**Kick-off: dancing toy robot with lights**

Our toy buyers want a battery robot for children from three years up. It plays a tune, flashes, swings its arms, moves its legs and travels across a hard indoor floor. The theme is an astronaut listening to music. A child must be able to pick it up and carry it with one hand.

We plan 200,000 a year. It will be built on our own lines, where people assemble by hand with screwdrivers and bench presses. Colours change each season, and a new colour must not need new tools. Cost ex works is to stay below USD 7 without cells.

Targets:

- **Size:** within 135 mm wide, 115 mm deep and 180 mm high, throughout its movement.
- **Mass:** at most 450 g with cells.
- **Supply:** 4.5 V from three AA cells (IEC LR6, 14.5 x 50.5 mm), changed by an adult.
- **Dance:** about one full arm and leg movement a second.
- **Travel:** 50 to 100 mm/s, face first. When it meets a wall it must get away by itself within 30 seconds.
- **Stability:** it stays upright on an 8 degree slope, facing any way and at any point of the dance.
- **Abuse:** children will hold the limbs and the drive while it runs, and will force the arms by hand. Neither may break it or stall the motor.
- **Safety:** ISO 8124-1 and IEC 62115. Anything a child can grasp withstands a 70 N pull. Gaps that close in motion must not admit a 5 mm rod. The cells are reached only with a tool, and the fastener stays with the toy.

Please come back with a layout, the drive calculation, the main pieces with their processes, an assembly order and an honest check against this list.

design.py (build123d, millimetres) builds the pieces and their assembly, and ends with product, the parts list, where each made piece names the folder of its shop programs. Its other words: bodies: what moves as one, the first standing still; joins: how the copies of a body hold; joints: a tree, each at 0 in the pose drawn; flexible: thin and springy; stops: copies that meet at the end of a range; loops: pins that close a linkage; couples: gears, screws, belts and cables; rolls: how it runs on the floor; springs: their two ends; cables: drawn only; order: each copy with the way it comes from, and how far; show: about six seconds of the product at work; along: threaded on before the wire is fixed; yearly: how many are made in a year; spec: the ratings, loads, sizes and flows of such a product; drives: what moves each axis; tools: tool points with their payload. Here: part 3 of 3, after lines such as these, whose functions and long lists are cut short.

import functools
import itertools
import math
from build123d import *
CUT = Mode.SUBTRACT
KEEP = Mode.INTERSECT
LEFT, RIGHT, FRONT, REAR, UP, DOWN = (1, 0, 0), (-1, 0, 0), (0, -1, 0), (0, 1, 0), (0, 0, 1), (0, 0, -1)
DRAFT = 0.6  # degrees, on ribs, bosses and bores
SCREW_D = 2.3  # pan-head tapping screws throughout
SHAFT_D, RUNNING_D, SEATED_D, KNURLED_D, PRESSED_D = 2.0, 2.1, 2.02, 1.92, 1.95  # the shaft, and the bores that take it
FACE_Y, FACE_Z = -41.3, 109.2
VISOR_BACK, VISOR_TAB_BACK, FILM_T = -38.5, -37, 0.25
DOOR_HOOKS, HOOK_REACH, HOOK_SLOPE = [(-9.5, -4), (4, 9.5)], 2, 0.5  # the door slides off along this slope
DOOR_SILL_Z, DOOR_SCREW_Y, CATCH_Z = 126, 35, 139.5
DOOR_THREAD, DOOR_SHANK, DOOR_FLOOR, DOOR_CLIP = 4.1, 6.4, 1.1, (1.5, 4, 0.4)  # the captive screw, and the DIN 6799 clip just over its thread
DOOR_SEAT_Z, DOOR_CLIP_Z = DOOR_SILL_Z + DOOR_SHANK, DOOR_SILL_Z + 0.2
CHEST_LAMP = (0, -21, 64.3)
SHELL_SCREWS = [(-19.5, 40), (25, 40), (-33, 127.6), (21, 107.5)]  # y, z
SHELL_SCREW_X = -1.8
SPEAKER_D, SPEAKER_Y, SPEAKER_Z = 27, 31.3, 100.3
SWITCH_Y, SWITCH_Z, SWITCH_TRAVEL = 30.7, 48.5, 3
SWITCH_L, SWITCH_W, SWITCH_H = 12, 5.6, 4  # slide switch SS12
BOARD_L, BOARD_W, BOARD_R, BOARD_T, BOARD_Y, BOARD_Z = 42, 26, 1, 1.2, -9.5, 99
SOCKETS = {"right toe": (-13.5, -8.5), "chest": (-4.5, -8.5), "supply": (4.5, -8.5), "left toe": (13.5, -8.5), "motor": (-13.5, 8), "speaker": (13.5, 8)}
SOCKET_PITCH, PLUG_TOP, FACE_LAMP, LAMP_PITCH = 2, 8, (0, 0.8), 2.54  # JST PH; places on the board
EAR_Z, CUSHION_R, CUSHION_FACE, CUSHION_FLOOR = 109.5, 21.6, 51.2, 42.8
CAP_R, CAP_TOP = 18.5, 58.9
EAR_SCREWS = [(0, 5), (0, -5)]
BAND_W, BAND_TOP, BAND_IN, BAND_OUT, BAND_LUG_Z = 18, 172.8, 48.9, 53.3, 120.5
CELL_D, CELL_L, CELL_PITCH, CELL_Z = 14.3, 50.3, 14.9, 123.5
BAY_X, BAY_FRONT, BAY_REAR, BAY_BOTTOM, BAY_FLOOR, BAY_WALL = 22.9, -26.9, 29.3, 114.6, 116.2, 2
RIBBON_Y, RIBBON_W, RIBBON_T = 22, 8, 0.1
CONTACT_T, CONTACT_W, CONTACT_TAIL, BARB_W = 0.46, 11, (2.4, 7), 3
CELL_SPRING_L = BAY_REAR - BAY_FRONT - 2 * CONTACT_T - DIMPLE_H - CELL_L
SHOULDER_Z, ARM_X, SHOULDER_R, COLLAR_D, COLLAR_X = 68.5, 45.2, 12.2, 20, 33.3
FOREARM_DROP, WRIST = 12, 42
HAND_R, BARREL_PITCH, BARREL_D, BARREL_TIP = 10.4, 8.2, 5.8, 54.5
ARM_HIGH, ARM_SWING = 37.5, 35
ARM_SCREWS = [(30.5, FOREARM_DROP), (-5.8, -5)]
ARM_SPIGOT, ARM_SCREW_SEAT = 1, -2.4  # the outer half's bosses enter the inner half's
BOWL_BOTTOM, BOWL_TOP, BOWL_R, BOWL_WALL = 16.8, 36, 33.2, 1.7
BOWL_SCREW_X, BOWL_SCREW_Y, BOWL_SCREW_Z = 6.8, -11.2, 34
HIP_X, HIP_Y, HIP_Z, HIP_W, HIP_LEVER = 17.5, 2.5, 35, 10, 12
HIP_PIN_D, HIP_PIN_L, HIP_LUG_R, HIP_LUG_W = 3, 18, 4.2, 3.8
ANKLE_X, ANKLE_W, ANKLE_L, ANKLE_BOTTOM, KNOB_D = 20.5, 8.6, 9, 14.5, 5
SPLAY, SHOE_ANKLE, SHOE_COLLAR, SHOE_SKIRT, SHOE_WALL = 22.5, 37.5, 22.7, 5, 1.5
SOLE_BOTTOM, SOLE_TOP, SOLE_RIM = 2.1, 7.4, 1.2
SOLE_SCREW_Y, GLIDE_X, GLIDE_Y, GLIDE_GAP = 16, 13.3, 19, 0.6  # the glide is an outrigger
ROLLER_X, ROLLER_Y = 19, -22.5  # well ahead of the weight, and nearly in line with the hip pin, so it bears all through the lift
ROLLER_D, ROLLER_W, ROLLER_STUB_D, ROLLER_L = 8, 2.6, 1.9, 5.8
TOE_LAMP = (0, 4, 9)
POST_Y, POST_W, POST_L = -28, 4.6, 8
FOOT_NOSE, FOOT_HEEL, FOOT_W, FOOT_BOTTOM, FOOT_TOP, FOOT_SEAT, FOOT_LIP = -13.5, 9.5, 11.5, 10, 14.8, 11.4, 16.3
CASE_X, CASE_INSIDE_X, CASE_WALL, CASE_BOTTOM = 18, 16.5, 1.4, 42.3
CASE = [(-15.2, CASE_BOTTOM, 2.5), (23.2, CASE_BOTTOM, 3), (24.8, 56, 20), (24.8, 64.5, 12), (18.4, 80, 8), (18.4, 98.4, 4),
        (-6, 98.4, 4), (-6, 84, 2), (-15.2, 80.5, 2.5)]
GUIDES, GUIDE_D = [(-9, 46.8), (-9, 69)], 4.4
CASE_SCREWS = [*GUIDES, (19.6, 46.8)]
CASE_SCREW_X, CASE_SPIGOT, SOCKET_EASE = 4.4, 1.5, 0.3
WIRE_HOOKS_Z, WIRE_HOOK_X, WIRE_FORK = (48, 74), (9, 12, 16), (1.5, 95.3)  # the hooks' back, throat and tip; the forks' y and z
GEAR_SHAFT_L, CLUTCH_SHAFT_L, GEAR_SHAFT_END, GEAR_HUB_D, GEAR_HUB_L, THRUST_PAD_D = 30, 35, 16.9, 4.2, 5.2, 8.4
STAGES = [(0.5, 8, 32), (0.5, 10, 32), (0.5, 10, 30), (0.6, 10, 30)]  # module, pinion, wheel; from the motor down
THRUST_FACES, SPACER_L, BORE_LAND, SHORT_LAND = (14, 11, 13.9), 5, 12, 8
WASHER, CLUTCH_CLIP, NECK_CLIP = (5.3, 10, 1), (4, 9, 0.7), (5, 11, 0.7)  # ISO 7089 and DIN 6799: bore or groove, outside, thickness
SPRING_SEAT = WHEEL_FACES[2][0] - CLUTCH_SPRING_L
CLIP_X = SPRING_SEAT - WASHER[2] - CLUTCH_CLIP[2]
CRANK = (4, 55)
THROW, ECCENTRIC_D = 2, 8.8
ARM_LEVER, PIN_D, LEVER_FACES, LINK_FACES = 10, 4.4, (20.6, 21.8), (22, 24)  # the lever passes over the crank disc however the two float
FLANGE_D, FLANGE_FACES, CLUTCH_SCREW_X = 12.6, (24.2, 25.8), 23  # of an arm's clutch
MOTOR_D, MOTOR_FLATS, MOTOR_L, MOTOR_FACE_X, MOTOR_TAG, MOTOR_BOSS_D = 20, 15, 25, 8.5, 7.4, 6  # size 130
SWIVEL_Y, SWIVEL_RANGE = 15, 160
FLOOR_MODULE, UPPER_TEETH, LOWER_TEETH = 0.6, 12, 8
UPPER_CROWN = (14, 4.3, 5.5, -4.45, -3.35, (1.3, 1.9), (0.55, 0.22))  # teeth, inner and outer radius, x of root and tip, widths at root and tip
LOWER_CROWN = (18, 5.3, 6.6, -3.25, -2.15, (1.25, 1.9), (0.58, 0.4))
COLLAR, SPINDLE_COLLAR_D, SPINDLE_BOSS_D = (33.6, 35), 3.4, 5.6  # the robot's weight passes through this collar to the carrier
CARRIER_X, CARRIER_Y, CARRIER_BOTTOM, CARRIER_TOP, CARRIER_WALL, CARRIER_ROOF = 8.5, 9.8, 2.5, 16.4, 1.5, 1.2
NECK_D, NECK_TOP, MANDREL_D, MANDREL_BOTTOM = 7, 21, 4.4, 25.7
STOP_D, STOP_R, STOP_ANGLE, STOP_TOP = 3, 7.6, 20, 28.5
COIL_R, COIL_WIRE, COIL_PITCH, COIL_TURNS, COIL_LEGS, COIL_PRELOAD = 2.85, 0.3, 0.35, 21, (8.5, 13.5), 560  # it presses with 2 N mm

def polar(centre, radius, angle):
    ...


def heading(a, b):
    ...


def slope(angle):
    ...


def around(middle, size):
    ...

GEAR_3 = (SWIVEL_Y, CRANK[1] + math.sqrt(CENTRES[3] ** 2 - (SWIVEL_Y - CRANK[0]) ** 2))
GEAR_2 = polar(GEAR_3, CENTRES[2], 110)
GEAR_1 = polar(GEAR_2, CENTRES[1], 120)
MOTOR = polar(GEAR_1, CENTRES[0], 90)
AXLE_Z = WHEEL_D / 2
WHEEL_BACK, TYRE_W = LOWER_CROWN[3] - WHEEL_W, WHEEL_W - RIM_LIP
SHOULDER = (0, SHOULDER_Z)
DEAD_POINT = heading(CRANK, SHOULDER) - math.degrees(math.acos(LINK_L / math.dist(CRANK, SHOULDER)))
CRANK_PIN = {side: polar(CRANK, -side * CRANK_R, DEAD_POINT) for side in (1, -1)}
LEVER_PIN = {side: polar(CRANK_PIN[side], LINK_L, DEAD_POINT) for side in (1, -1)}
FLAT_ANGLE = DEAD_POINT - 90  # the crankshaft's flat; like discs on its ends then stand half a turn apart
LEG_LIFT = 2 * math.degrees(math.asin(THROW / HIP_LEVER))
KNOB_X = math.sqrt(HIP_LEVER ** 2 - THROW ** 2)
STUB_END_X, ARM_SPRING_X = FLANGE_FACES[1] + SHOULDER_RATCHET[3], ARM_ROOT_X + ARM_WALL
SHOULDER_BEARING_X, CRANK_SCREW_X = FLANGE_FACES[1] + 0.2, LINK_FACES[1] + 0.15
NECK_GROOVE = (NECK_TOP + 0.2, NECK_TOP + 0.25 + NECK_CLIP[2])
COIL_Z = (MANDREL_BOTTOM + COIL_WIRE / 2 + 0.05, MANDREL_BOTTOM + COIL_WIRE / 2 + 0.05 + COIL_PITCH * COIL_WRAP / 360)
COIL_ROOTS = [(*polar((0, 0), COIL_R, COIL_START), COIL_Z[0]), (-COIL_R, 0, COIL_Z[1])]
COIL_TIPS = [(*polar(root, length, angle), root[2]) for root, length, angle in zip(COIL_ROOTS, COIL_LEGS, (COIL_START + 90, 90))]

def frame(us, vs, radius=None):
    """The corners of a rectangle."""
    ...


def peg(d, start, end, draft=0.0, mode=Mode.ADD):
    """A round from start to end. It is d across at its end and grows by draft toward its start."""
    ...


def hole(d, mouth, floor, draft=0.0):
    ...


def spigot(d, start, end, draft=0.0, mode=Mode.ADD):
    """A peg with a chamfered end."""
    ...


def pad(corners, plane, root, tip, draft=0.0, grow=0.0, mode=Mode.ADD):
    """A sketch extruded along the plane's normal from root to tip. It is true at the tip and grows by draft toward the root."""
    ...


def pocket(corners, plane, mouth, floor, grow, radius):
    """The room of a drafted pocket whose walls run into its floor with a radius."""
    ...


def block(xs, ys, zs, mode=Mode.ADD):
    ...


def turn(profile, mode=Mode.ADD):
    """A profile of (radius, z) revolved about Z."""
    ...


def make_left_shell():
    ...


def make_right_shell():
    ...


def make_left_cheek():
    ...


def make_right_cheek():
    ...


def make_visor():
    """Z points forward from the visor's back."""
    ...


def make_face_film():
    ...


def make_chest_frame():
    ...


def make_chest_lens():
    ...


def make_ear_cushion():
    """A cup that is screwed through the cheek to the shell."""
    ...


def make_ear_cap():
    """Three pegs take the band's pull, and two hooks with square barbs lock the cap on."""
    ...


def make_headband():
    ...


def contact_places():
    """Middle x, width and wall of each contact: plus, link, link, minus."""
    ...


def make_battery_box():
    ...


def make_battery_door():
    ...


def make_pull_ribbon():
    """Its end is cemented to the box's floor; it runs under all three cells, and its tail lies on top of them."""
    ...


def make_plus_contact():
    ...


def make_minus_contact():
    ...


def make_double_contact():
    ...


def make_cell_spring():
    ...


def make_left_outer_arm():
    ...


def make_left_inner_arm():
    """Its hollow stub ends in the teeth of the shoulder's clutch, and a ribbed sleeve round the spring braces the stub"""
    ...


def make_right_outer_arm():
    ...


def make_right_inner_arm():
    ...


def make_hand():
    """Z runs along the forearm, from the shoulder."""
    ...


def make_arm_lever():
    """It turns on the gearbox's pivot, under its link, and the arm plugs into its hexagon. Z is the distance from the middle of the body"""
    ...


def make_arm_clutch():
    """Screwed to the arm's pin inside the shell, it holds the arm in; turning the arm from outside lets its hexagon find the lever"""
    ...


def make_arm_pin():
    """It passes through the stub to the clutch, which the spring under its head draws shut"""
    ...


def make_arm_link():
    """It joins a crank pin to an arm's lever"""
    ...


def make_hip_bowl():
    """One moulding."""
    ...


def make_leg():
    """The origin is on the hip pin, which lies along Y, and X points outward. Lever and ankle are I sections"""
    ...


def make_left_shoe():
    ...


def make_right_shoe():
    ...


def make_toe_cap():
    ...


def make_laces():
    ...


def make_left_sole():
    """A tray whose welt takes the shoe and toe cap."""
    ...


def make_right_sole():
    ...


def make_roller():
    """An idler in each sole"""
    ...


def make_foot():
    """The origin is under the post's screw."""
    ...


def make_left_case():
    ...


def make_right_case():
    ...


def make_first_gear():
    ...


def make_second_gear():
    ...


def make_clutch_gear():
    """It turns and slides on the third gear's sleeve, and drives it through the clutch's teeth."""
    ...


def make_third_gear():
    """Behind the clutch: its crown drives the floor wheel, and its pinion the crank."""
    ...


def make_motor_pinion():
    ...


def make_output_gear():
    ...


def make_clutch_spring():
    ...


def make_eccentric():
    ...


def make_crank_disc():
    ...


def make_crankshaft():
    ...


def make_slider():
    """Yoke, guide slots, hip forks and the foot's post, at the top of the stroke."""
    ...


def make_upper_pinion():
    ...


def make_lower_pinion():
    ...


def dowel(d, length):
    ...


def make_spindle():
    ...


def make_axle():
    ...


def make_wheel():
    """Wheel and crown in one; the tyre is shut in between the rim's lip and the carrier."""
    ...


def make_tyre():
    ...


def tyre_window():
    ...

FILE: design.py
def make_carrier():
    """An open box under a neck; the neck's top is the centring spring's mandrel and bears under the spindle's collar. X is the axle."""
    plan, roof = frame(around(0, 2 * CARRIER_X), around(0, 2 * CARRIER_Y), 3), CARRIER_TOP - CARRIER_ROOF
    stop = polar((0, 0), STOP_R, STOP_ANGLE)
    with BuildPart() as carrier:
        pad(plan, Plane.XY, CARRIER_BOTTOM, CARRIER_TOP, DRAFT, -(CARRIER_TOP - AXLE_Z + 1.7) * slope(DRAFT))
        add(pocket(plan, Plane.XY, CARRIER_BOTTOM - 1, roof, -CARRIER_WALL - 0.1, CARRIER_WALL / 2), mode=CUT)
        pad(tyre_window(), Plane.XY, AXLE_Z, CARRIER_TOP, mode=CUT)
        spigot(NECK_D - 0.15, (0, 0, CARRIER_TOP), (0, 0, MANDREL_BOTTOM), DRAFT)
        spigot(MANDREL_D, (0, 0, MANDREL_BOTTOM), (0, 0, COLLAR[0]), DRAFT)
        turn(frame((NECK_CLIP[0] / 2, NECK_D / 2 + 0.5), NECK_GROOVE), CUT)
        spigot(STOP_D - 0.16, (*stop, roof), (*stop, STOP_TOP), DRAFT)
        hole(RUNNING_D, (0, 0, AXLE_Z), (0, 0, NECK_TOP))
        hole(RUNNING_D + 0.04, (0, 0, COLLAR[0]), (0, 0, roof + 4), DRAFT)
        hole(KNURLED_D, (CARRIER_X + 1, 0, AXLE_Z), (-CARRIER_X - 1, 0, AXLE_Z))
    return carrier.part


def make_centring_spring():
    half = COIL_WIRE / 2 + 0.02
    with BuildPart() as spring:
        turn(frame(around(COIL_R, 2 * half), (COIL_Z[0] - half, COIL_Z[1] + half)))
        for root, tip in zip(COIL_ROOTS, COIL_TIPS):
            peg(COIL_WIRE, root, tip)
    return spring.part


# ================================================================ board and bought parts
def make_board():
    with BuildPart() as board:
        pad(frame(around(0, BOARD_L), around(0, BOARD_W), BOARD_R), Plane.XY, 0, BOARD_T)
        with BuildSketch():
            with Locations(*SOCKETS.values()), GridLocations(SOCKET_PITCH, 0, 2, 1):
                Circle(0.375)
            with Locations(FACE_LAMP), GridLocations(LAMP_PITCH, 0, 2, 1):
                Circle(0.45)
        extrude(amount=BOARD_T, mode=CUT)
    return board.part


def make_socket():
    with BuildPart() as socket:
        block((-2.95, 2.95), (-2.8, 1.7), (0, 6))
        block((-2.45, 2.45), (-2.3, 1.2), (1.5, 6), CUT)
        block((-0.5, 0.5), (1, 2), (2.5, 6), CUT)
        for x in around(0, SOCKET_PITCH):
            block(around(x, 0.5), around(0, 0.5), (-2.6, 0))
    return socket.part


def make_plug():
    with BuildPart() as plug:
        block((-2.47, 2.47), (-2.32, 1.22), (1.5, 6))
        block((-2.9, 2.9), (-2.3, 1.2), (6, PLUG_TOP))
        block((-0.4, 0.4), (1.2, 1.7), (2.6, PLUG_TOP))  # key
    return plug.part


def lamp(d, height, lead=4.0):
    with BuildPart() as led:
        turn([(0, 0), (d / 2 + 0.4, 0), (d / 2 + 0.4, 1), (d / 2, 1), (d / 2, height, d / 2 - 0.05), (0, height)])
        for x in around(0, LAMP_PITCH):
            block(around(x, 0.5), around(0, 0.5), (-lead, 0))
    return led.part


def make_motor():
    """Size 130, without its shaft; Z points out of the front face."""
    with BuildPart() as motor:
        peg(MOTOR_D, (0, 0, -MOTOR_L), (0, 0, 0))
        block(around(0, 30), around(0, MOTOR_FLATS), (-30, 1), KEEP)
        peg(MOTOR_BOSS_D, (0, 0, 0), (0, 0, 1.6))
        peg(10, (0, 0, -MOTOR_L), (0, 0, -MOTOR_L - 2))
        for x in (MOTOR_TAG, -MOTOR_TAG):
            block(around(x, 0.4), around(0, 2), (-MOTOR_L - 4.5, -MOTOR_L))
        hole(SHAFT_D + 0.04, (0, 0, 2), (0, 0, -MOTOR_L - 1))
    return motor.part


def make_motor_shaft():
    with BuildPart() as shaft:
        peg(SHAFT_D, (0, 0, -MOTOR_L - 0.9), (0, 0, 9.5))
    return shaft.part


def make_motor_capacitor():
    """A ceramic disc whose leads are spread to the motor's tags."""
    with BuildPart() as capacitor:
        turn([(0, -1), (2.4, -1, 0.9), (2.4, 1, 0.9), (0, 1)])
        peg(0.5, (0.2 - MOTOR_TAG, 0, 0), (MOTOR_TAG - 0.2, 0, 0))
    return capacitor.part


def make_speaker():
    """Z points out of the cone."""
    rim = SPEAKER_D / 2
    with BuildPart() as speaker:
        turn([(0, -5), (7, -5), (7, -3), (rim - 2.5, -3), (rim - 1.5, -2), (rim, -2), (rim, 0), (rim - 1.2, 0), (4, -1.5), (0, -0.8)])
        for x in (-3, 3):
            block(around(x, 2), (-10, -8), (-3.6, -3))
    return speaker.part


def make_switch():
    """Z points out of the face that carries the knob."""
    with BuildPart() as switch:
        block(around(0, SWITCH_L), around(0, SWITCH_W), (-SWITCH_H, 0))
        block(around(0, SWITCH_TRAVEL + 3), around(0, 3.1), (-2.1, 0), CUT)
        for x in (-3, 0, 3):
            block(around(x, 0.8), around(0, 0.4), (-SWITCH_H - 1.8, -SWITCH_H))
    return switch.part


def make_switch_knob():
    with BuildPart() as knob:
        block(around(0, 3), around(0, 3), (-2.05, 5))
        for x in (-0.75, 0.75):
            block(around(x, 0.4), around(0, 3), (4.6, 5), CUT)
    return knob.part


def make_cell():
    radius = CELL_D / 2
    with BuildPart() as cell:
        turn([(0, 0), (radius, 0, 0.45), (radius, CELL_L - 1.2, 0.45), (2.55, CELL_L - 1.2), (2.55, CELL_L), (0, CELL_L)])
    return cell.part


def screw(length, flange=0.0, groove=0.0):
    """A pan-head tapping screw with a cross recess; with a flange, a washer-head one; with a groove so far under its head, a blunt captive one."""
    radius, neck = SCREW_D / 2, DOOR_CLIP[0] / 2
    head = [(flange / 2, 0), (flange / 2, 0.5), (2.2, 0.5)] if flange else [(2.2, 0)]
    shank = [(0.25, -length), (radius, 1.84 - length)]
    if groove:
        top = DOOR_CLIP[2] + 0.05 - groove
        shank = [(0.8, -length), (radius, 0.6 - length), (radius, -groove), (neck, -groove), (neck, top), (radius, top)]
    with BuildPart() as part:
        turn([(0, -length), *shank, (radius, 0), *head, (2.2, 1.1), (1.45, 1.9), (0, 1.9)])
        for xs, ys in (((-1.2, 1.2), (-0.25, 0.25)), ((-0.25, 0.25), (-1.2, 1.2))):
            block(xs, ys, (0.9, 2), CUT)
    return part.part


def sleeve(bore, outside, length):
    """A bought spacer or washer."""
    with BuildPart() as part:
        turn(frame((bore / 2, outside / 2), (0, length)))
    return part.part


def e_clip(groove, outside, thickness):
    """It is open toward +X."""
    with BuildPart() as clip:
        add(sleeve(groove, outside, thickness))
        block((0, outside), around(0, 0.82 * groove), (0, thickness), CUT)
    return clip.part


# ================================================================ places
def aim(at, way):
    """The place of a screw whose head bears at `at` and whose shank points along way."""
    return Plane(at, z_dir=-Vector(way)).location


def on_axis(centre, angle=0.0, side=1):
    """The place of a piece whose Z runs along side * x through centre (y, z), with its X at angle from +y."""
    return Plane((0, *centre), (0, *polar((0, 0), 1, angle)), (side, 0, 0)).location


def facing(at, way=-1):
    """The place of a piece whose Z points forward (-1) or backward (1) and whose Y points up."""
    return Plane(at, (-way, 0, 0), (0, way, 0)).location


def arm_place(side):
    raised = ARM_HIGH if side > 0 else ARM_HIGH - ARM_SWING
    return Pos(side * ARM_X, 0, 0) * on_axis(SHOULDER, 180 - raised, side)


def in_arm(side, x, y, z):
    return (arm_place(side) * Pos(x, side * y, z)).position


def lever_place(side):
    return on_axis(SHOULDER, heading(SHOULDER, LEVER_PIN[side]), side)


def hand_place(side):
    arm = Plane(arm_place(side))
    return Plane(in_arm(side, 0, FOREARM_DROP, 0), arm.z_dir, arm.x_dir).location


def shoe_place(side):
    return Pos(side * ANKLE_X, HIP_Y, 0) * Rot(0, 0, side * SPLAY) * Pos(0, -SHOE_ANKLE, 0)


def in_shoe(side, x, y, z):
    return (shoe_place(side) * Pos(x, y, z)).position


def ear_place(side):
    return on_axis((0, EAR_Z), 0 if side > 0 else 180, side)


def meshed(driven, driven_angle, driver, stage):
    """The angle at which the pinion of a stage meshes with its wheel."""
    _, pinion, wheel = STAGES[stage]
    line = heading(driver, driven)
    return line + ((line + 180 - driven_angle) * wheel - 180) / pinion


SIDES = (1, -1)
BOARD = facing((0, BOARD_Y, BOARD_Z))
PARTS = BOARD * Pos(0, 0, BOARD_T)
GEAR_3_ANGLE = meshed(CRANK, FLAT_ANGLE, GEAR_3, 3)
GEAR_2_ANGLE = meshed(GEAR_3, GEAR_3_ANGLE, GEAR_2, 2)
GEAR_1_ANGLE = meshed(GEAR_2, GEAR_2_ANGLE, GEAR_1, 1)
MOTOR_ANGLE = meshed(GEAR_1, GEAR_1_ANGLE, MOTOR, 0)
SPINDLE_ANGLE = 180 - ((GEAR_3_ANGLE + 90) * UPPER_CROWN[0] - 180) / UPPER_TEETH
WHEEL_ANGLE = 90 + ((SPINDLE_ANGLE - 180) * LOWER_TEETH + 180) / LOWER_CROWN[0]
AXLE, SWIVEL = (SWIVEL_Y, AXLE_Z), Pos(0, SWIVEL_Y, 0)
CONTACT_FRONT, CONTACT_REAR = BAY_FRONT + CONTACT_T, BAY_REAR - CONTACT_T  # the faces toward the cells
CELLS = [(-CELL_PITCH, -1), (0, 1), (CELL_PITCH, -1)]  # x, and the way along y in which the plus end points


def contact_place(k):
    x, _, wall = contact_places()[k]
    return facing((x, CONTACT_FRONT, CELL_Z)) if wall < 0 else facing((x, CONTACT_REAR, CELL_Z), 1)


def spring_foot(x, way, along=0.0):
    return x, (CONTACT_FRONT if way > 0 else CONTACT_REAR) + way * along, CELL_Z


if __name__ == "__main__":
    screw_7, screw_8, screw_10, flanged_screw = screw(7), screw(8), screw(10), screw(6, 7.4)
    gear_shaft, hip_pin = dowel(SHAFT_D, GEAR_SHAFT_L), dowel(HIP_PIN_D, HIP_PIN_L)
    cushion, cap, film, hand, lever, link = make_ear_cushion(), make_ear_cap(), make_face_film(), make_hand(), make_arm_lever(), make_arm_link()
    leg, toe_cap, laces, roller, crank_disc = make_leg(), make_toe_cap(), make_laces(), make_roller(), make_crank_disc()
    double, cell_spring, cell = make_double_contact(), make_cell_spring(), make_cell()
    socket, plug, toe_lamp = make_socket(), make_plug(), lamp(3, 5.2)
    arm_pin, arm_clutch, clutch_spring = make_arm_pin(), make_arm_clutch(), make_clutch_spring()
    motor_place = on_axis(MOTOR) * Pos(0, 0, MOTOR_FACE_X)
    spring_places = [*[lever_place(side) * Pos(0, 0, ARM_SPRING_X) for side in SIDES], on_axis(GEAR_3) * Pos(0, 0, SPRING_SEAT)]
    assembly = Compound(children=[
        Pos(0, 0, 0) * make_left_shell(),  # Left shell-1
        Pos(0, 0, 0) * make_right_shell(),  # Right shell-1
        Pos(0, 0, 0) * make_left_cheek(),  # Left cheek-1
        Pos(0, 0, 0) * make_right_cheek(),  # Right cheek-1
        facing((0, VISOR_BACK, FACE_Z)) * make_visor(),  # Visor-1
        facing((0, VISOR_BACK + FILM_T, FACE_Z)) * film,  # Face film-1
        facing((0, VISOR_BACK + 2 * FILM_T, FACE_Z)) * film,  # Diffuser-1
        Pos(0, 0, 0) * make_chest_frame(),  # Chest frame-1
        Pos(0, 0, 0) * make_chest_lens(),  # Chest lens-1
        *[ear_place(side) * cushion for side in SIDES],  # Ear cushion
        *[ear_place(side) * cap for side in SIDES],  # Ear cap
        Pos(0, 0, 0) * make_headband(),  # Headband-1
        *[aim((SHELL_SCREW_X, y, z), (1, 0, 0)) * screw_8 for y, z in SHELL_SCREWS],  # Shell screw

        *[aim((side * CUSHION_FLOOR, y, EAR_Z + rise), (-side, 0, 0)) * screw_10 for side in SIDES for y, rise in EAR_SCREWS],  # Ear screw
        Pos(0, 0, 0) * make_battery_box(),  # Battery box-1
        Pos(0, 0, 0) * make_battery_door(),  # Battery door-1
        aim((0, DOOR_SCREW_Y, DOOR_SEAT_Z), DOWN) * screw(DOOR_SHANK + DOOR_THREAD, groove=DOOR_SEAT_Z - DOOR_CLIP_Z),  # Door screw-1
        Pos(0, DOOR_SCREW_Y, DOOR_CLIP_Z) * Rot(0, 0, 90) * e_clip(*DOOR_CLIP),  # Screw retainer-1
        Pos(0, 0, 0) * make_pull_ribbon(),  # Pull ribbon-1
        contact_place(0) * make_plus_contact(),  # Plus contact-1
        *[contact_place(k) * Rot(0, 0, angle) * double for k, angle in ((1, 0), (2, 180))],  # Double contact
        contact_place(3) * make_minus_contact(),  # Minus contact-1
        *[facing(spring_foot(x, way), way) * cell_spring for x, way in CELLS],  # Cell spring
        *[facing(spring_foot(x, way, CELL_SPRING_L), way) * cell for x, way in CELLS],  # Cell
        BOARD * make_board(),  # Board-1
        *[PARTS * Pos(*spot) * socket for spot in SOCKETS.values()],  # Socket
        *[PARTS * Pos(*spot) * plug for spot in SOCKETS.values()],  # Plug
        PARTS * Pos(*FACE_LAMP) * lamp(5, 8.6, 2.6),  # Face lamp-1
        facing(CHEST_LAMP) * lamp(5, 8.6),  # Chest lamp-1
        facing((0, SPEAKER_Y, SPEAKER_Z), 1) * make_speaker(),  # Speaker-1
        facing((0, SWITCH_Y, SWITCH_Z), 1) * make_switch(),  # Switch-1
        facing((SWITCH_TRAVEL / 2, SWITCH_Y, SWITCH_Z), 1) * make_switch_knob(),  # Switch knob-1
        arm_place(1) * make_left_outer_arm(),  # Left outer arm-1
        arm_place(1) * make_left_inner_arm(),  # Left inner arm-1
        arm_place(-1) * make_right_outer_arm(),  # Right outer arm-1
        arm_place(-1) * make_right_inner_arm(),  # Right inner arm-1
        *[hand_place(side) * hand for side in SIDES],  # Hand
        *[aim(in_arm(side, x, y, ARM_SCREW_SEAT), (side, 0, 0)) * screw_7 for side in SIDES for x, y in ARM_SCREWS],  # Arm screw
        *[lever_place(side) * lever for side in SIDES],  # Arm lever
        *[lever_place(side) * arm_pin for side in SIDES],  # Arm pin
        *[lever_place(side) * arm_clutch for side in SIDES],  # Arm clutch
        *[aim((side * CLUTCH_SCREW_X, *SHOULDER), (side, 0, 0)) * screw_8 for side in SIDES],  # Clutch screw
        *[on_axis(CRANK_PIN[side], DEAD_POINT, side) * Pos(0, 0, LINK_FACES[0]) * link for side in SIDES],  # Arm link
        *[aim((side * CRANK_SCREW_X, *CRANK_PIN[side]), (-side, 0, 0)) * flanged_screw for side in SIDES],  # Crank screw
        Pos(0, 0, 0) * make_left_case(),  # Left case-1
        Pos(0, 0, 0) * make_right_case(),  # Right case-1
        *[aim((CASE_SCREW_X, *centre), (-1, 0, 0)) * screw_8 for centre in CASE_SCREWS],  # Case screw
        motor_place * make_motor(),  # Motor-1
        motor_place * make_motor_shaft(),  # Motor shaft-1
        motor_place * Pos(0, 0, -MOTOR_L - 3.6) * make_motor_capacitor(),  # Motor capacitor-1
        on_axis(MOTOR, MOTOR_ANGLE) * make_motor_pinion(),  # Motor pinion-1
        on_axis(GEAR_1, GEAR_1_ANGLE) * make_first_gear(),  # First gear-1
        on_axis(GEAR_2, GEAR_2_ANGLE) * make_second_gear(),  # Second gear-1
        on_axis(GEAR_3, GEAR_3_ANGLE) * make_third_gear(),  # Third gear-1
        on_axis(GEAR_3, GEAR_3_ANGLE) * make_clutch_gear(),  # Clutch gear-1
        *[place * clutch_spring for place in spring_places],  # Clutch spring
        on_axis(GEAR_3) * Pos(0, 0, SPRING_SEAT - WASHER[2]) * sleeve(*WASHER),  # Clutch washer-1
        on_axis(GEAR_3) * Pos(0, 0, CLIP_X) * e_clip(*CLUTCH_CLIP),  # Clutch clip-1
        *[on_axis(centre) * Pos(0, 0, GEAR_SHAFT_END - GEAR_SHAFT_L) * gear_shaft for centre in (GEAR_1, GEAR_2)],  # Gear shaft
        on_axis(GEAR_3) * Pos(0, 0, GEAR_SHAFT_END - CLUTCH_SHAFT_L) * dowel(SHAFT_D, CLUTCH_SHAFT_L),  # Clutch shaft-1
        on_axis(GEAR_3) * Pos(0, 0, THRUST_FACES[2] - 0.1 - SPACER_L) * sleeve(RUNNING_D, 3, SPACER_L),  # Gear spacer-1
        on_axis(CRANK, FLAT_ANGLE) * make_crankshaft(),  # Crankshaft-1
        on_axis(CRANK, 90) * make_eccentric(),  # Eccentric-1
        on_axis(CRANK, FLAT_ANGLE) * make_output_gear(),  # Output gear-1
        *[on_axis(CRANK, heading(CRANK, CRANK_PIN[side]), side) * crank_disc for side in SIDES],  # Crank disc
        Pos(0, 0, 0) * make_slider(),  # Slider-1
        Pos(0, POST_Y, 0) * make_foot(),  # Foot-1
        aim((0, POST_Y, FOOT_SEAT - 1.4), (0, 0, 1)) * screw_10,  # Foot screw-1
        Pos(0, 0, 0) * make_hip_bowl(),  # Hip bowl-1
        *[aim((side * BOWL_SCREW_X, BOWL_SCREW_Y, BOWL_SCREW_Z - 1.8), (0, 0, 1)) * screw_8 for side in SIDES],  # Bowl screw
        *[facing((side * HIP_X, HIP_Y + HIP_PIN_L / 2, HIP_Z)) * hip_pin for side in SIDES],  # Hip pin
        *[Pos(side * HIP_X, HIP_Y, HIP_Z) * Rot(0, 0, 90 - side * 90) * leg for side in SIDES],  # Leg
        shoe_place(1) * make_left_shoe(),  # Left shoe-1
        shoe_place(-1) * make_right_shoe(),  # Right shoe-1
        *[shoe_place(side) * toe_cap for side in SIDES],  # Toe cap
        *[shoe_place(side) * laces for side in SIDES],  # Laces
        shoe_place(1) * make_left_sole(),  # Left sole-1
        shoe_place(-1) * make_right_sole(),  # Right sole-1
        *[Pos(side * ROLLER_X, 0, 0) * on_axis((ROLLER_Y, ROLLER_D / 2)) * roller for side in SIDES],  # Roller
        *[shoe_place(side) * facing(TOE_LAMP) * toe_lamp for side in SIDES],  # Toe lamp
        *[aim(in_shoe(side, 0, y, ANKLE_BOTTOM - 4.2), (0, 0, 1)) * screw_10 for side in SIDES for y in (SOLE_SCREW_Y, SHOE_ANKLE)],  # Sole screw
        SWIVEL * make_spindle(),  # Spindle-1
        SWIVEL * Rot(0, 0, SPINDLE_ANGLE) * make_upper_pinion(),  # Upper pinion-1
        SWIVEL * Rot(0, 0, SPINDLE_ANGLE) * make_lower_pinion(),  # Lower pinion-1
        SWIVEL * make_carrier(),  # Carrier-1
        SWIVEL * Pos(0, 0, NECK_GROOVE[0]) * Rot(0, 0, 90) * e_clip(*NECK_CLIP),  # Carrier clip-1
        SWIVEL * make_centring_spring(),  # Centring spring-1
        on_axis(AXLE) * make_axle(),  # Axle-1
        on_axis(AXLE, WHEEL_ANGLE) * make_wheel(),  # Wheel-1
        on_axis(AXLE) * Pos(0, 0, WHEEL_BACK) * make_tyre(),  # Tyre-1
    ])


# ================================================================ the product
TEAL, CREAM, ORANGE, NAVY = "#1aa7aa plastic", "#f8f2de plastic", "#f07820 plastic", "#25215f plastic"
NATURAL, POM = "#f0efe6 plastic", "acetal (POM)"
LEFT_RIGHT = ((1, "left", 1), (-1, "right", 2))  # side, its name, the number of its copies


def made(names, material, finish):
    return {name: {"folder": name.lower().replace(" ", "_"), "material": material, "finish": finish} for name in names}


def special_screw(name, plain, thread):
    return {"bought": name, "material": "steel", "finish": "zinc steel",
            "threads": [{"male": True, "d": SCREW_D, "pitch": -1.035, "from": [0, 0, -plain], "to": [0, 0, -plain - thread]}]}


def copies(name, *numbers):
    return [f"{name}-{k}" for k in numbers or (1,)]


def put(names, way, travel):
    return {"put": names, "from": list(way), "travel": travel}


def hinge(name, on, moves, at, axis, **more):
    return {"name": name, "type": "hinge", "on": on, "moves": moves, "at": list(at), "axis": list(axis), **more}


def lead(d, colour, *points):
    """A lead through points; a point without a body's name lies on the body."""
    through = [["body", list(p)] if not isinstance(p[0], str) else [p[0], list(p[1])] for p in points]
    return {"d": d, "finish": colour + " plastic", "through": through}


def from_plug(socket_name, pole, angle):
    """The first points of a lead: out of the plug's pole (-1 is pin 1), and round in an arc toward angle in the board's plane."""
    x, z = SOCKETS[socket_name]
    start, y, radius = (x + pole * SOCKET_PITCH / 2, z + BOARD_Z), BOARD_Y - BOARD_T - PLUG_TOP, 4.5
    points = [(start[0], y, start[1])]
    for turned in (0, 45, 90, 135):
        back, out = polar((0, 0), radius, turned)
        x, z = polar(start, radius - back, angle)
        points.append((x, y - 1 - out, z))
    return points


def toe_lead(side, name, pole):
    leg_body, off = name + " leg", pole * 0.5
    ankle, hook = side * ANKLE_X + off, (side * (WIRE_HOOK_X[1] + 1.3) + off, CASE[0][0] - 0.5)
    low, high = WIRE_HOOKS_Z
    return lead(0.8, "yellow" if pole < 0 else "white", *from_plug(name + " toe", pole, -90),
                (hook[0], -17.2, high + 7), *[(*hook, z) for z in (high + 3, high, high - 3, 61, low + 3, low, low - 2.2)],
                (side * 15.8 + off, -14.6, 41.8), (side * 19.5 + off, -12.5, 36.5), (ankle + side * 0.3, -8.5, 30.8),
                (leg_body, (ankle, HIP_Y - 6, 29)), *[(leg_body, (ankle, HIP_Y - 3.2, z)) for z in (25, 21, 18, ANKLE_BOTTOM + 0.5)],
                (leg_body, in_shoe(side, off - side * 1.5, 32, ANKLE_BOTTOM - 2.7)), (leg_body, in_shoe(side, pole * 5, 22, 10)), (leg_body, in_shoe(side, pole * 5, 14, TOE_LAMP[2])),
                (leg_body, in_shoe(side, pole * 1.8, 10, TOE_LAMP[2])), (leg_body, in_shoe(side, pole * LAMP_PITCH / 2, TOE_LAMP[1] + 4, TOE_LAMP[2])))


def through_fork(x):
    """The points of a lead that runs aft through one of the gearbox's forks."""
    return [(x, WIRE_FORK[0] + run, WIRE_FORK[1]) for run in (-3, 0, 3)]


def arm_steps(side, name, k):
    half = name.capitalize()
    out, back = (side, 0, 0), (-side, 0, 0)
    return [{"group": name + " arm", "steps": [
        {"put": copies(half + " inner arm")}, *[put(copies(piece, k), out, 25) for piece in ("Clutch spring", "Arm pin", "Hand")],
        put(copies(half + " outer arm"), out, 20), put(copies("Arm screw", 2 * k - 1, 2 * k), back, 25)]},
        put(["@" + name + " arm"], out, 20), put(copies("Arm clutch", k), back, 35), put(copies("Clutch screw", k), back, 35)]


def ear_steps(side, name, k):
    out = (side, 0, 0)
    return [put(copies(name.capitalize() + " cheek"), out, 30), put(copies("Ear cushion", k), out, 15), put(copies("Ear screw", 2 * k - 1, 2 * k), out, 20)]


def shoe_steps(side, name, k):
    """The shoe is closed on the bench, with its lamp's lead and plug out through the empty socket; the rear screw then holds it to the leg."""
    half = name.capitalize()
    return [{"group": name + " shoe", "steps": [
        {"put": copies(half + " shoe")}, put(copies("Laces", k), UP, 20), put(copies("Toe cap", k), DOWN, 25),
        {"group": name + " sole", "steps": [{"put": copies(half + " sole")}, put(copies("Toe lamp", k), UP, 15), put(copies("Roller", k), UP, 15)]},
        put(["@" + name + " sole"], DOWN, 25), put(copies("Sole screw", 2 * k - 1), DOWN, 25)]},
        put(["@" + name + " shoe"], DOWN, 30), put(copies("Sole screw", 2 * k), DOWN, 25)]


def dance(turns, steered, seconds):
    """The crank runs on to so many turns, and the carrier stands at steered degrees."""
    return {"move": {"crank": 360 * turns, "swivel": steered}, "seconds": seconds, "steady": True}


TAG_X, TAIL_Z, PIN_Y = MOTOR_FACE_X - MOTOR_L - 4.5, CELL_Z - CONTACT_W / 2 - CONTACT_TAIL[1], SWITCH_Y - SWITCH_H - 1.2
MOTOR_NAME = "brushed DC motor size 130, 4.5 V 0.6 A stalled, 8600 rpm"
SWITCH_NAME = "slide switch SS12, 6 V 1 A"

product = {
    "name": "Dancing astronaut toy robot",
    "yearly": 200000,
    "pieces": {
        **made(["Left shell", "Right shell", "Battery door", "Battery box", "Ear cushion"], "ABS", TEAL),
        **made(["Left cheek", "Right cheek", "Ear cap", "Headband", "Chest frame", "Left shoe", "Right shoe", "Left sole", "Right sole", "Foot"], "ABS", CREAM),
        **made(["Left outer arm", "Left inner arm", "Right outer arm", "Right inner arm", "Laces"], "ABS", ORANGE),
        **made(["Hip bowl"], "ABS", NAVY),
        **made(["Visor"], "ABS", "#0b0b0e translucent plastic"),  # a smoked clear grade
        **made(["Chest lens"], "ABS", "clear"),
        **made(["Toe cap"], "ABS", "#6f52b5 translucent plastic"),
        **made(["Hand"], "ABS", "#45c4ce translucent plastic"),
        **made(["Left case", "Right case"], "ABS", NATURAL),
        **made(["Motor pinion", "First gear", "Second gear", "Clutch gear", "Third gear", "Output gear", "Eccentric", "Crank disc", "Arm link", "Arm lever",
                "Arm clutch", "Arm pin", "Slider", "Leg", "Roller", "Upper pinion", "Lower pinion", "Wheel", "Carrier"], POM, NATURAL),
        **made(["Tyre"], "TPE", "grey rubber"),
        **made(["Face film"], "PET", "clear"),
        "Diffuser": {"folder": "face_film", "material": "PET", "finish": "white translucent plastic"},
        **made(["Crankshaft"], "bolt steel 23MnB4", "steel"),
        **made(["Spindle", "Axle"], "cold-heading steel C10C", "nickel"),
        **made(["Plus contact", "Minus contact", "Double contact", "Cell spring"], "spring steel", "nickel"),
        **made(["Clutch spring"], "spring steel", "steel"),
        "Centring spring": {"folder": "centring_spring", "material": "spring steel", "finish": "steel", "flexible": True},
        **made(["Board"], "FR4", "green"),
        "Arm screw": {"bought": "TAPPING 2.3x7"},
        **{name: {"bought": "TAPPING 2.3x8"} for name in ("Shell screw", "Clutch screw", "Case screw", "Bowl screw")},
        **{name: {"bought": "TAPPING 2.3x10"} for name in ("Ear screw", "Foot screw", "Sole screw")},
        "Crank screw": special_screw("washer-head tapping screw 2.3 x 6", 0, 6),
        "Door screw": special_screw(f"captive tapping screw 2.3 x {DOOR_SHANK + DOOR_THREAD:g}, grooved for a clip", DOOR_SHANK, DOOR_THREAD),
        "Screw retainer": {"bought": f"DIN6799 {DOOR_CLIP[0]}"},
        "Pull ribbon": {"bought": f"polyester ribbon, {RIBBON_W} wide", "material": "fabric", "finish": "red fabric", "grams": 0.1},
        "Gear shaft": {"bought": f"ISO2338 2x{GEAR_SHAFT_L}"},
        "Clutch shaft": {"bought": f"ISO2338 2x{CLUTCH_SHAFT_L}"},
        "Gear spacer": {"bought": f"brass spacer sleeve 3 x 2.1 x {SPACER_L}", "material": "brass C360", "finish": "brass"},
        "Clutch washer": {"bought": "ISO7089 M5"},
        "Clutch clip": {"bought": f"DIN6799 {CLUTCH_CLIP[0]}"},
        "Carrier clip": {"bought": f"DIN6799 {NECK_CLIP[0]}"},
        "Hip pin": {"bought": f"ISO2338 {HIP_PIN_D}x{HIP_PIN_L}"},
        "Motor": {"bought": MOTOR_NAME, "material": "steel", "finish": "zinc steel", "grams": 16},
        "Motor shaft": {"bought": MOTOR_NAME, "material": "steel", "finish": "steel"},
        "Motor capacitor": {"bought": "ceramic disc capacitor 100 nF 50 V", "finish": "#c87828 plastic", "grams": 0.2},
        "Speaker": {"bought": "speaker 27 mm, 8 ohm 0.5 W", "material": "steel", "finish": "zinc steel", "grams": 6},
        "Switch": {"bought": SWITCH_NAME, "material": "steel", "finish": "zinc steel", "grams": 0.8},
        "Switch knob": {"bought": SWITCH_NAME, "material": "PA6", "finish": "black plastic", "grams": 0.1},
        "Socket": {"bought": "JST PH 2-pin socket B2B-PH-K, 2 A", "material": "PA6", "finish": "white plastic", "grams": 0.15},
        "Plug": {"bought": "JST PH 2-pin plug PHR-2, 2 A", "material": "PA6", "finish": "white plastic", "grams": 0.1},
        "Face lamp": {"bought": "white LED, 5 mm, leads clipped", "finish": "clear", "grams": 0.3},
        "Chest lamp": {"bought": "LED 5"},
        "Toe lamp": {"bought": "LED 3"},
        "Cell": {"bought": "CELL AA", "grams": 23},
    },
    "bodies": {
        "body": ["Right case-1"],
        "rotor": ["Motor shaft-1", "Motor pinion-1"],
        "first gear": ["First gear-1"], "second gear": ["Second gear-1"],
        "third gear": ["Third gear-1", "Clutch gear-1", "Clutch spring-3", "Clutch washer-1", "Clutch clip-1"],
        "crank": ["Crankshaft-1", "Eccentric-1", "Output gear-1", *copies("Crank disc", 1, 2), *copies("Crank screw", 1, 2)],
        "slider": ["Slider-1", "Foot-1", "Foot screw-1"],
        **{name + " link": copies("Arm link", k) for _, name, k in LEFT_RIGHT},
        **{name + " arm": [f"{name.capitalize()} outer arm-1", f"{name.capitalize()} inner arm-1",
                           *[f"{piece}-{k}" for piece in ("Hand", "Arm lever", "Arm clutch", "Arm pin", "Clutch spring", "Clutch screw")],
                           *copies("Arm screw", 2 * k - 1, 2 * k)] for _, name, k in LEFT_RIGHT},
        **{name + " leg": [f"{name.capitalize()} shoe-1", f"{name.capitalize()} sole-1", *[f"{piece}-{k}" for piece in ("Leg", "Toe cap", "Laces", "Toe lamp")],
                           *copies("Sole screw", 2 * k - 1, 2 * k)] for _, name, k in LEFT_RIGHT},
        **{name + " roller": copies("Roller", k) for _, name, k in LEFT_RIGHT},
        "spindle": ["Spindle-1", "Upper pinion-1", "Lower pinion-1"],
        "carrier": ["Carrier-1", "Carrier clip-1", "Axle-1"],
        "wheel": ["Wheel-1", "Tyre-1"],
        "switch knob": ["Switch knob-1"],
    },
    "joins": [
        ["Motor pinion-1", "Motor shaft-1", "press"], ["Motor capacitor-1", "Motor-1", "solder"],
        *[[copy, "Crankshaft-1", "press"] for copy in ("Eccentric-1", "Output gear-1", *copies("Crank disc", 1, 2))],
        ["Upper pinion-1", "Spindle-1", "press"], ["Lower pinion-1", "Spindle-1", "press"], ["Axle-1", "Carrier-1", "press"], ["Tyre-1", "Wheel-1", "press"],
        ["Face film-1", "Visor-1", "glue"], ["Diffuser-1", "Face film-1", "glue"], ["Chest frame-1", "Left shell-1", "glue"],
        ["Pull ribbon-1", "Battery box-1", "glue"], ["Face lamp-1", "Board-1", "solder"],
        ["Cell spring-1", "Double contact-2", "solder"], ["Cell spring-2", "Double contact-1", "solder"], ["Cell spring-3", "Minus contact-1", "solder"],
        *[[copy, "Battery box-1", "snap"] for copy in ("Plus contact-1", "Minus contact-1", *copies("Double contact", 1, 2))],
        *[join for _, name, k in LEFT_RIGHT for join in (
            [f"Ear cap-{k}", f"Ear cushion-{k}", "snap"], [f"Toe lamp-{k}", f"{name.capitalize()} sole-1", "glue"],
            [f"Laces-{k}", f"{name.capitalize()} shoe-1", "glue"], [f"Toe cap-{k}", f"{name.capitalize()} shoe-1", "glue"])],
        *[join for k in range(1, len(SOCKETS) + 1) for join in ([f"Socket-{k}", "Board-1", "solder"], [f"Plug-{k}", f"Socket-{k}", "press"])],
    ],
    "joints": [
        hinge("crank", "body", "crank", (0, *CRANK), LEFT),
        hinge("third gear", "body", "third gear", (5, *GEAR_3), LEFT),
        hinge("second gear", "body", "second gear", (5, *GEAR_2), LEFT),
        hinge("first gear", "body", "first gear", (5, *GEAR_1), LEFT),
        hinge("rotor", "body", "rotor", (MOTOR_FACE_X, *MOTOR), LEFT),
        *[hinge(name + " link", "crank", name + " link", (side * sum(LINK_FACES) / 2, *CRANK_PIN[side]), LEFT) for side, name, _ in LEFT_RIGHT],
        *[hinge(name + " shoulder", "body", name + " arm", (side * 30, *SHOULDER), (side, 0, 0), range=[0, ARM_SWING]) for side, name, _ in LEFT_RIGHT],
        {"name": "slider", "type": "slide", "on": "body", "moves": "slider", "at": [0, *GUIDES[0]], "axis": list(DOWN), "range": [0, 2 * THROW]},
        *[hinge(name + " hip", "body", name + " leg", (side * HIP_X, HIP_Y, HIP_Z), (0, -side, 0), range=[0, round(LEG_LIFT, 1)]) for side, name, _ in LEFT_RIGHT],
        hinge("spindle", "body", "spindle", (0, SWIVEL_Y, CASE_BOTTOM), UP),
        hinge("swivel", "body", "carrier", (0, SWIVEL_Y, (BOWL_BOTTOM + NECK_TOP) / 2), UP, range=[0, SWIVEL_RANGE]),
        hinge("wheel", "carrier", "wheel", (WHEEL_BACK + TYRE_W / 2, *AXLE), LEFT),
        *[hinge(name + " roller", name + " leg", name + " roller", (side * ROLLER_X, ROLLER_Y, ROLLER_D / 2), LEFT) for side, name, _ in LEFT_RIGHT],
        {"name": "switch", "type": "slide", "on": "body", "moves": "switch knob", "at": [0, SWITCH_Y, SWITCH_Z], "axis": list(RIGHT), "range": [0, SWITCH_TRAVEL]},
    ],
    "stops": [*[{"joint": "switch", "at": at, "between": ["Switch knob-1", "Switch-1"]} for at in (0, SWITCH_TRAVEL)],
              *[{"joint": "swivel", "at": at, "between": ["Carrier-1", "Hip bowl-1"]} for at in (0, SWIVEL_RANGE)]],
    "springs": [{"copy": "Centring spring-1", **{end: [body, [x, y + SWIVEL_Y, z]] for end, body, (x, y, z) in zip(("from", "to"), ("carrier", "body"), COIL_TIPS)}}],
    "loops": [
        *[{"between": [name + " link", name + " arm"], "at": [side * sum(LINK_FACES) / 2, *LEVER_PIN[side]], "axis": list(LEFT)} for side, name, _ in LEFT_RIGHT],
        {"between": ["slider", "crank"], "type": "slot", "at": [0, CRANK[0], CRANK[1] + THROW], "axis": list(LEFT), "along": list(REAR)},
        *[{"between": ["slider", name + " leg"], "type": "slot", "at": [side * (HIP_X - KNOB_X), HIP_Y, HIP_Z + THROW], "axis": list(REAR), "along": list(LEFT)}
          for side, name, _ in LEFT_RIGHT],
    ],
    "couples": [
        *[{"follows": follows, "drive": drive, "ratio": -STAGES[stage][2] / STAGES[stage][1], "between": between} for stage, follows, drive, between in (
            (3, "third gear", "crank", ["Third gear-1", "Output gear-1"]), (2, "second gear", "third gear", ["Second gear-1", "Clutch gear-1"]),
            (1, "first gear", "second gear", ["First gear-1", "Second gear-1"]), (0, "rotor", "first gear", ["Motor pinion-1", "First gear-1"]))],
        {"follows": "spindle", "drive": "third gear", "ratio": -UPPER_CROWN[0] / UPPER_TEETH, "between": ["Upper pinion-1", "Third gear-1"]},
        # A differential: the wheel turns by the spindle's angle less the carrier's; the ratio is that with the carrier standing
        {"follows": "wheel", "drive": "spindle", "ratio": LOWER_TEETH / LOWER_CROWN[0], "between": ["Wheel-1", "Lower pinion-1"]},
    ],
    # 0.6 mN m running through 115 to 1 at 60%; the clutch slips at the peak
    "drives": [{"joint": "crank", "by": ["Motor-1", "Motor shaft-1"], "rated": 0.04, "peak": 0.08, "speed": 360}],
    # The hands cannot grip, so they carry nothing.
    "tools": [{"on": f"Hand-{k}", "at": list(in_arm(side, BARREL_TIP, FOREARM_DROP, 0)), "payload_kg": 0} for side, _, k in LEFT_RIGHT],
    "rolls": {"along": list(FRONT), "wheels": [["wheel", "Tyre-1"], ["left roller", "Roller-1"], ["right roller", "Roller-2"]], "driven_by": "wheel"},
    # One rail: 4.5 V from three AA cells, through the slide switch (the only stop) to the supply plug, behind a 1.1 A resettable fuse
    # against shorts and a MOSFET that guards against reversed cells. The clutch keeps the motor from its stall of 0.6 A.
    #   motor       4.5 V, 0.25 A running, 0.35 A slipping  Q1 with a flywheel diode     red and black, 26 AWG
    #   speaker     8 ohm, 0.19 A in pulses                 Q2 through 15 ohm            blue, 30 AWG
    #   chest lamp  15 mA while lit                         U1 through 68 ohm            yellow and white, 30 AWG
    #   toe lamps   12 mA each while lit                    U1 through 68 ohm each       yellow and white, 30 AWG, down each leg's channel
    #   face lamp   15 mA while lit                         U1 through 68 ohm            on the board
    "cables": [
        lead(1.1, "red", (-CELL_PITCH, CONTACT_FRONT, TAIL_Z + 1.5), (-CELL_PITCH - 1.8, -25.2, TAIL_Z - 2.6), (-22.5, -22, 104.5), (-25.5, -13, 100), (-23.5, -6, 96.4),
             *through_fork(-21), (-20.6, 14, 96.6), (-17, 20.8, 95.5), (-7, 22.8, 89), (-3, 23.5, 78), (-1, 27.3, 65), (0, 26.8, 55), (0, PIN_Y, SWITCH_Z + 0.2)),
        lead(1.1, "red", *from_plug("supply", -1, 38), (15, -20.5, 97.2), (21.8, -15.5, 96.6), (22.6, -9, 96.2), *through_fork(18.9), (19.6, 14, 94), (16.5, 21.3, 90),
             (6.5, 23.5, 78), (4, 27.3, 65), (3, 26.8, 55), (3, PIN_Y, SWITCH_Z + 0.2)),
        lead(1.1, "black", *from_plug("supply", 1, 22), (18, -20.5, 94.6), (23.4, -15, 94.6), (23.8, -8.5, 94.8), *through_fork(20.1), (21, 12, 97), (20.5, 20.5, 101),
             (17, 25, 106), (CELL_PITCH + 0.6, 26.6, 109.6), (CELL_PITCH, CONTACT_REAR, TAIL_Z + 1.5)),
        lead(1.1, "red", *from_plug("motor", -1, 230), (-23.4, -16, 97.5), (-25.5, -10, 93), (-24.5, MOTOR[0] - MOTOR_TAG - 3, MOTOR[1] + 1.3), (TAG_X, MOTOR[0] - MOTOR_TAG, MOTOR[1])),
        lead(1.1, "black", *from_plug("motor", 1, 230), (-21.8, -16, 95.5), (-22.8, -9, 95.2), *through_fork(-19.6),
             (-20.4, 9, 94.6), (-21.2, 12.3, 92.2), (TAG_X, MOTOR[0] + MOTOR_TAG, MOTOR[1])),
        *[lead(0.8, "blue", *from_plug("speaker", pole, -40), (23.8, -16, 101.5 + pole * 0.6), (25 + pole * 0.5, -8, 97.6), *through_fork(21.7 + pole * 0.5),
               (21 + pole * 0.5, 9.5, 99), (14, 15, 101 + pole * 0.6), (4 + 2 * pole, 21, 100.5), (3 * pole, 23.5, 94), (3 * pole, SPEAKER_Y - 3.6, SPEAKER_Z - 9))
          for pole in (-1, 1)],
        *[lead(0.8, colour, *from_plug("chest", pole, -80), (pole * 1.3 - 1.2, -18.6, 75), (pole * LAMP_PITCH / 2, -17.4, 69),
               (pole * LAMP_PITCH / 2, CHEST_LAMP[1] + 3.5, CHEST_LAMP[2] + 0.25)) for pole, colour in ((-1, "yellow"), (1, "white"))],
        *[toe_lead(side, name, pole) for side, name, _ in LEFT_RIGHT for pole in (-1, 1)],
    ],
    "order": [
        {"put": ["Right case-1"]},
        put([*copies("Gear shaft", 1, 2), "Clutch shaft-1"], LEFT, 40),
        {"group": "clutch", "steps": [{"put": ["Third gear-1"]}, *[put([copy], RIGHT, 15) for copy in ("Clutch gear-1", "Clutch spring-3", "Clutch washer-1")],
                                      put(["Clutch clip-1"], FRONT, 10)]}, put(["@clutch"], LEFT, 40), put(["Gear spacer-1"], LEFT, 15),
        {"group": "upright", "steps": [{"put": ["Spindle-1"]}, put(["Upper pinion-1"], UP, 10)]}, put(["@upright"], LEFT, 30),
        {"group": "cross shaft", "steps": [{"put": ["Crankshaft-1"]}, put(["Eccentric-1"], RIGHT, 25), put(["Output gear-1"], LEFT, 20), put(["Slider-1"], FRONT, 20)]},
        put(["@cross shaft"], LEFT, 45), put(["Second gear-1"], LEFT, 30),
        {"group": "motor", "steps": [{"put": ["Motor-1", "Motor shaft-1"]}, put(["Motor pinion-1"], LEFT, 10)]}, put(["@motor"], LEFT, 45),
        put(["First gear-1"], LEFT, 30), put(["Left case-1"], LEFT, 30), put(copies("Case screw", 1, 2, 3), LEFT, 30), put(["Motor capacitor-1"], RIGHT, 10),
        *[put(copies(name, k), (side, 0, 0), 25) for side, _, k in LEFT_RIGHT for name in ("Crank disc", "Arm lever", "Arm link", "Crank screw", "Leg")],
        put(copies("Hip pin", 1, 2), REAR, 35),
        {"group": "hips", "steps": [{"put": ["Hip bowl-1"]}, put(["Carrier-1"], DOWN, 25), {"put": ["Carrier clip-1"], "path": [[0, -10, 0], [0, 0, 15]]},
                                    put(["Centring spring-1"], UP, 20)]},
        put(["@hips"], DOWN, 35), put(copies("Bowl screw", 1, 2), DOWN, 35), put(["Lower pinion-1"], DOWN, 15),
        {"group": "tyred wheel", "steps": [{"put": ["Wheel-1"]}, put(["Tyre-1"], RIGHT, 10)]}, put(["@tyred wheel"], DOWN, 20), put(["Axle-1"], LEFT, 20),
        put(["Foot-1"], DOWN, 10), put(["Foot screw-1"], DOWN, 15),
        *shoe_steps(*LEFT_RIGHT[0]), *shoe_steps(*LEFT_RIGHT[1]),
        {"group": "right side", "steps": [{"put": ["Right shell-1"]}, *arm_steps(*LEFT_RIGHT[1])]}, put(["@right side"], RIGHT, 60),
        {"group": "bay", "steps": [
            {"put": ["Battery box-1"]}, put(["Pull ribbon-1"], UP, 45), put(["Plus contact-1"], UP, 45),
            *[step for contact, spring, way in (("Double contact-2", 1, FRONT), ("Double contact-1", 2, REAR), ("Minus contact-1", 3, FRONT)) for step in (
                {"group": f"sprung contact {spring}", "steps": [{"put": [contact]}, put(copies("Cell spring", spring), way, 8)]},
                put([f"@sprung contact {spring}"], UP, 45))]]},
        put(["Speaker-1", "Chest lamp-1"], LEFT, 45), put(["@bay"], LEFT, 50),
        {"group": "face", "steps": [{"put": ["Visor-1"]}, put(["Face film-1"], REAR, 5), put(["Diffuser-1"], REAR, 5)]}, put(["@face"], LEFT, 50),
        {"group": "electronics", "steps": [{"put": ["Board-1"]}, put([*copies("Socket", *range(1, 7)), "Face lamp-1"], FRONT, 10), put(copies("Plug", *range(1, 7)), FRONT, 10)]},
        put(["@electronics"], LEFT, 50), put(["Switch-1", "Switch knob-1"], LEFT, 40),
        {"group": "left side", "steps": [{"put": ["Left shell-1"]}, *ear_steps(*LEFT_RIGHT[0]), *arm_steps(*LEFT_RIGHT[0])]}, put(["@left side"], LEFT, 60),
        put(copies("Shell screw", 1, 2, 3, 4), RIGHT, 38),
        *ear_steps(*LEFT_RIGHT[1]),
        put(["Headband-1"], UP, 45), put(["Ear cap-1"], LEFT, 15), put(["Ear cap-2"], RIGHT, 15),
        {"group": "chest", "steps": [{"put": ["Chest frame-1"]}, put(["Chest lens-1"], REAR, 15)]}, put(["@chest"], FRONT, 20),
        {"put": copies("Cell", 1, 2, 3), "path": [[0, 0, 20], [0, 70, 0]]},
        {"group": "lid", "steps": [{"put": ["Battery door-1"]}, put(["Door screw-1"], UP, 20), put(["Screw retainer-1"], FRONT, 8)]},
        {"put": ["@lid"], "path": [[0, HOOK_REACH + 0.2, (HOOK_REACH + 0.2) * HOOK_SLOPE], [0, 0, 6], [0, 80, 0]]},
    ],
    "show": [{"light": True, "seconds": 0.5}, dance(2, 0, 2.2), dance(3, 140, 1.1), dance(4, 0, 1.1), dance(5, 0, 1.1)],
    # The loads are the toy standard's pull test on what a child can grasp.
    "spec": {"size": [120, 100, 175], "grams": 400, "volts": 4.5,
             "loads": [{"on": on, "newtons": 70, "way": list(way), "at": list(at)} for on, way, at in (
                 ("Headband-1", UP, (0, 0, BAND_TOP - 3)), ("Foot-1", DOWN, (0, POST_Y, FOOT_TOP)),
                 ("Left sole-1", DOWN, in_shoe(1, 0, -5, SOLE_BOTTOM)), ("Right sole-1", RIGHT, in_shoe(-1, 0, SHOE_ANKLE, SOLE_BOTTOM)),
                 ("Ear cap-1", LEFT, (CAP_TOP, 0, EAR_Z)),
                 ("Hand-1", (in_arm(1, WRIST, FOREARM_DROP, 0) - in_arm(1, 0, 0, 0)).normalized(), in_arm(1, WRIST, FOREARM_DROP, 0)))]},
}
